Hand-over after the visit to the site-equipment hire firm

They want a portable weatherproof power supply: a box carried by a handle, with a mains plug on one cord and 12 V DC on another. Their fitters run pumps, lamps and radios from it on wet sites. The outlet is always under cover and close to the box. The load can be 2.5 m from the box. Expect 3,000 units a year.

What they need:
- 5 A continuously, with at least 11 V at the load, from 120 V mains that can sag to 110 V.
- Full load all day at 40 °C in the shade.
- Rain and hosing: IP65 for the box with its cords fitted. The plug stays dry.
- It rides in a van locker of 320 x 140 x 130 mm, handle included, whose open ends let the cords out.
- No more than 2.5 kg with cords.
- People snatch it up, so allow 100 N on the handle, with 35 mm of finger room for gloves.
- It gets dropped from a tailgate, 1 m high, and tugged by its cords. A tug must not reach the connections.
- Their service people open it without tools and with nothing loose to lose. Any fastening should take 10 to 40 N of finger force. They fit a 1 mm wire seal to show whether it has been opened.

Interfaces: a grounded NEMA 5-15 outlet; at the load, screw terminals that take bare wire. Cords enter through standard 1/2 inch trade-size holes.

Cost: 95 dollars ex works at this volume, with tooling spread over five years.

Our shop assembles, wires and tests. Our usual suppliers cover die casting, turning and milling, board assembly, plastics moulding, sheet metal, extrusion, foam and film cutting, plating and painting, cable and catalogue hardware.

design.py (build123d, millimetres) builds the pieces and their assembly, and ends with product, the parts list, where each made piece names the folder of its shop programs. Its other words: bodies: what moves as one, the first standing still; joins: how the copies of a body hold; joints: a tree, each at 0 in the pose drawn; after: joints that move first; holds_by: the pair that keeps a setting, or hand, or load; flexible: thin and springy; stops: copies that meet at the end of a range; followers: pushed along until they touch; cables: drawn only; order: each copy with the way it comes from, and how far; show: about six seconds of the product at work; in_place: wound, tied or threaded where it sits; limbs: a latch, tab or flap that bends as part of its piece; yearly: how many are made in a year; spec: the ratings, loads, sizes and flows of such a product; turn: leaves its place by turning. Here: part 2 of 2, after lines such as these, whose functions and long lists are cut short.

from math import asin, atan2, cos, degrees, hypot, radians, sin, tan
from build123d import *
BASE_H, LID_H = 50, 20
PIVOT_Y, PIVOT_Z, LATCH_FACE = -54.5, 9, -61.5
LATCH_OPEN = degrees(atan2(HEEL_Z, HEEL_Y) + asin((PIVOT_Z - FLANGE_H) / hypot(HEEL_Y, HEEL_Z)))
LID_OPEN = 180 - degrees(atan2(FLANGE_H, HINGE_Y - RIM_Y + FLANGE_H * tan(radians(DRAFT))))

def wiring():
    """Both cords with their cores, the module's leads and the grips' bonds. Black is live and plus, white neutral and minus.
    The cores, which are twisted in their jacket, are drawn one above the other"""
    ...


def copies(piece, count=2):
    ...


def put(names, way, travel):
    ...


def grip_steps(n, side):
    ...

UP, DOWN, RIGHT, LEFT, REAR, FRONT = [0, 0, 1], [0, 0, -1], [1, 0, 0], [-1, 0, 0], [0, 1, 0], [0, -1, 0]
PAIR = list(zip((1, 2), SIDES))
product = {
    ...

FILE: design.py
    "stops": [
        {"joint": "lid", "at": 0, "between": ["Lid-1", "Base-1"]},
        {"joint": "lid", "at": LID_OPEN, "between": ["Lid-1", "Base-1"]},
        *[{"joint": f"latch {n}", "at": 0, "between": [f"Latch-{n}", "Base-1"]} for n, s in PAIR],
        *[{"joint": f"latch {n}", "at": LATCH_OPEN, "between": [f"Latch-{n}", "Lid-1"]} for n, s in PAIR],
    ],
    "cables": wiring(),

    # Wiring has no steps here: the leads are soldered with the board, the cords are fed through the slack grips and crimped
    # before the grip nuts are tightened, and the plug is opened and wired last
    "order": [
        put(["Base-1"], UP, 60),
        *[step for n, s in PAIR for step in grip_steps(n, s)],
        {"group": "plate", "steps": [put(["Mounting plate-1"], UP, 10), put([*copies("Clinch nut"), *copies("Earth stud", 3)], DOWN, 15)]},
        put(["@plate"], UP, 60),
        put(copies("Plate screw", 4), UP, 60),
        {"group": "board", "steps": [put(["Circuit board-1"], UP, 10), put(["Transistor-1", "Rectifier-1"], UP, 15)]},
        *[{"group": f"cap {n}", "steps": [put([f"End cap-{n}"], UP, 10), put([f"Grommet-{n}"], [s, 0, 0], 10)]} for n, s in PAIR],
        {"group": "module", "steps": [
            put(["Module case-1"], UP, 10), put(["Liner-1"], UP, 50), put(["@board"], RIGHT, 160),
            put(copies("Heat screw"), REAR, 15), put(copies("Heat nut"), FRONT, 8), put(["Module cover-1"], RIGHT, 160),
            put(["@cap 1"], LEFT, 20), put(["@cap 2"], RIGHT, 20),
            put(copies("Cap screw", 8)[:4], LEFT, 20), put(copies("Cap screw", 8)[4:], RIGHT, 20),
            {"put": ["Potting-1"], "in_place": "poured"}]},
        put(["@module"], UP, 60),
        put(copies("Toothed washer", 5), UP, 50),
        put(copies("Module screw"), UP, 60),
        put(copies("Earth lug", 3), UP, 50), put(copies("Earth nut", 3), UP, 50),
        put(copies("Wire clip"), UP, 50), put(copies("Splice", 4), UP, 40),
        {"group": "lid", "steps": [
            put(["Lid-1"], UP, 10), put(["Gasket-1"], DOWN, 15), put(["Handle-1"], UP, 20), put(copies("Handle washer"), UP, 20),
            put(copies("Handle screw"), UP, 30), put([*copies("Sealing washer"), *copies("Seal ring")], DOWN, 30),
            put(copies("Backing washer"), DOWN, 30), put(copies("Handle nut"), DOWN, 30), put(copies("Nut cap"), DOWN, 30)]},
        put(["@lid"], UP, 40),
        *[put([f"Hinge pin-{n}"], [s, 0, 0], 30) for n, s in PAIR],
        # each latch is pinned while it is swung out, and only then snapped shut
        *[{"group": f"latch {n}", "steps": [put([f"Latch-{n}"], UP, 10), put([f"Friction ring-{n}"], LEFT, 10)]} for n, s in PAIR],
        *[{**put([f"@latch {n}"], FRONT, 30), "turn": {"at": [0, PIVOT_Y, BASE_H + PIVOT_Z], "axis": LEFT, "angle": 30}} for n, s in PAIR],
        *[put([f"Latch pin-{n}"], [s, 0, 0], 30) for n, s in PAIR],
        put(["Plug shell-1", "Plug insert-1", *copies("Plug blade"), "Plug earth pin-1", *copies("Plug screw", 4)], UP, 50),
    ],
    "show": [
        {"move": {"latch 1": LATCH_OPEN, "latch 2": LATCH_OPEN}, "seconds": 1},
        {"move": {"lid": LID_OPEN}, "seconds": 2},
        {"move": {"lid": 0}, "seconds": 2},
        {"move": {"latch 1": 0, "latch 2": 0}, "seconds": 1},
    ],
    # 70 W drawn for 60 W out; IP65 is the box's, while the plug is for a dry socket
    "spec": {"volts": 120, "watts": 70, "ip": 65, "loads": [{"on": "Handle-1", "newtons": 100, "way": UP}],
             "mates": [["Grip body-1", "NPT 1/2"], ["Grip body-2", "NPT 1/2"]]},
}
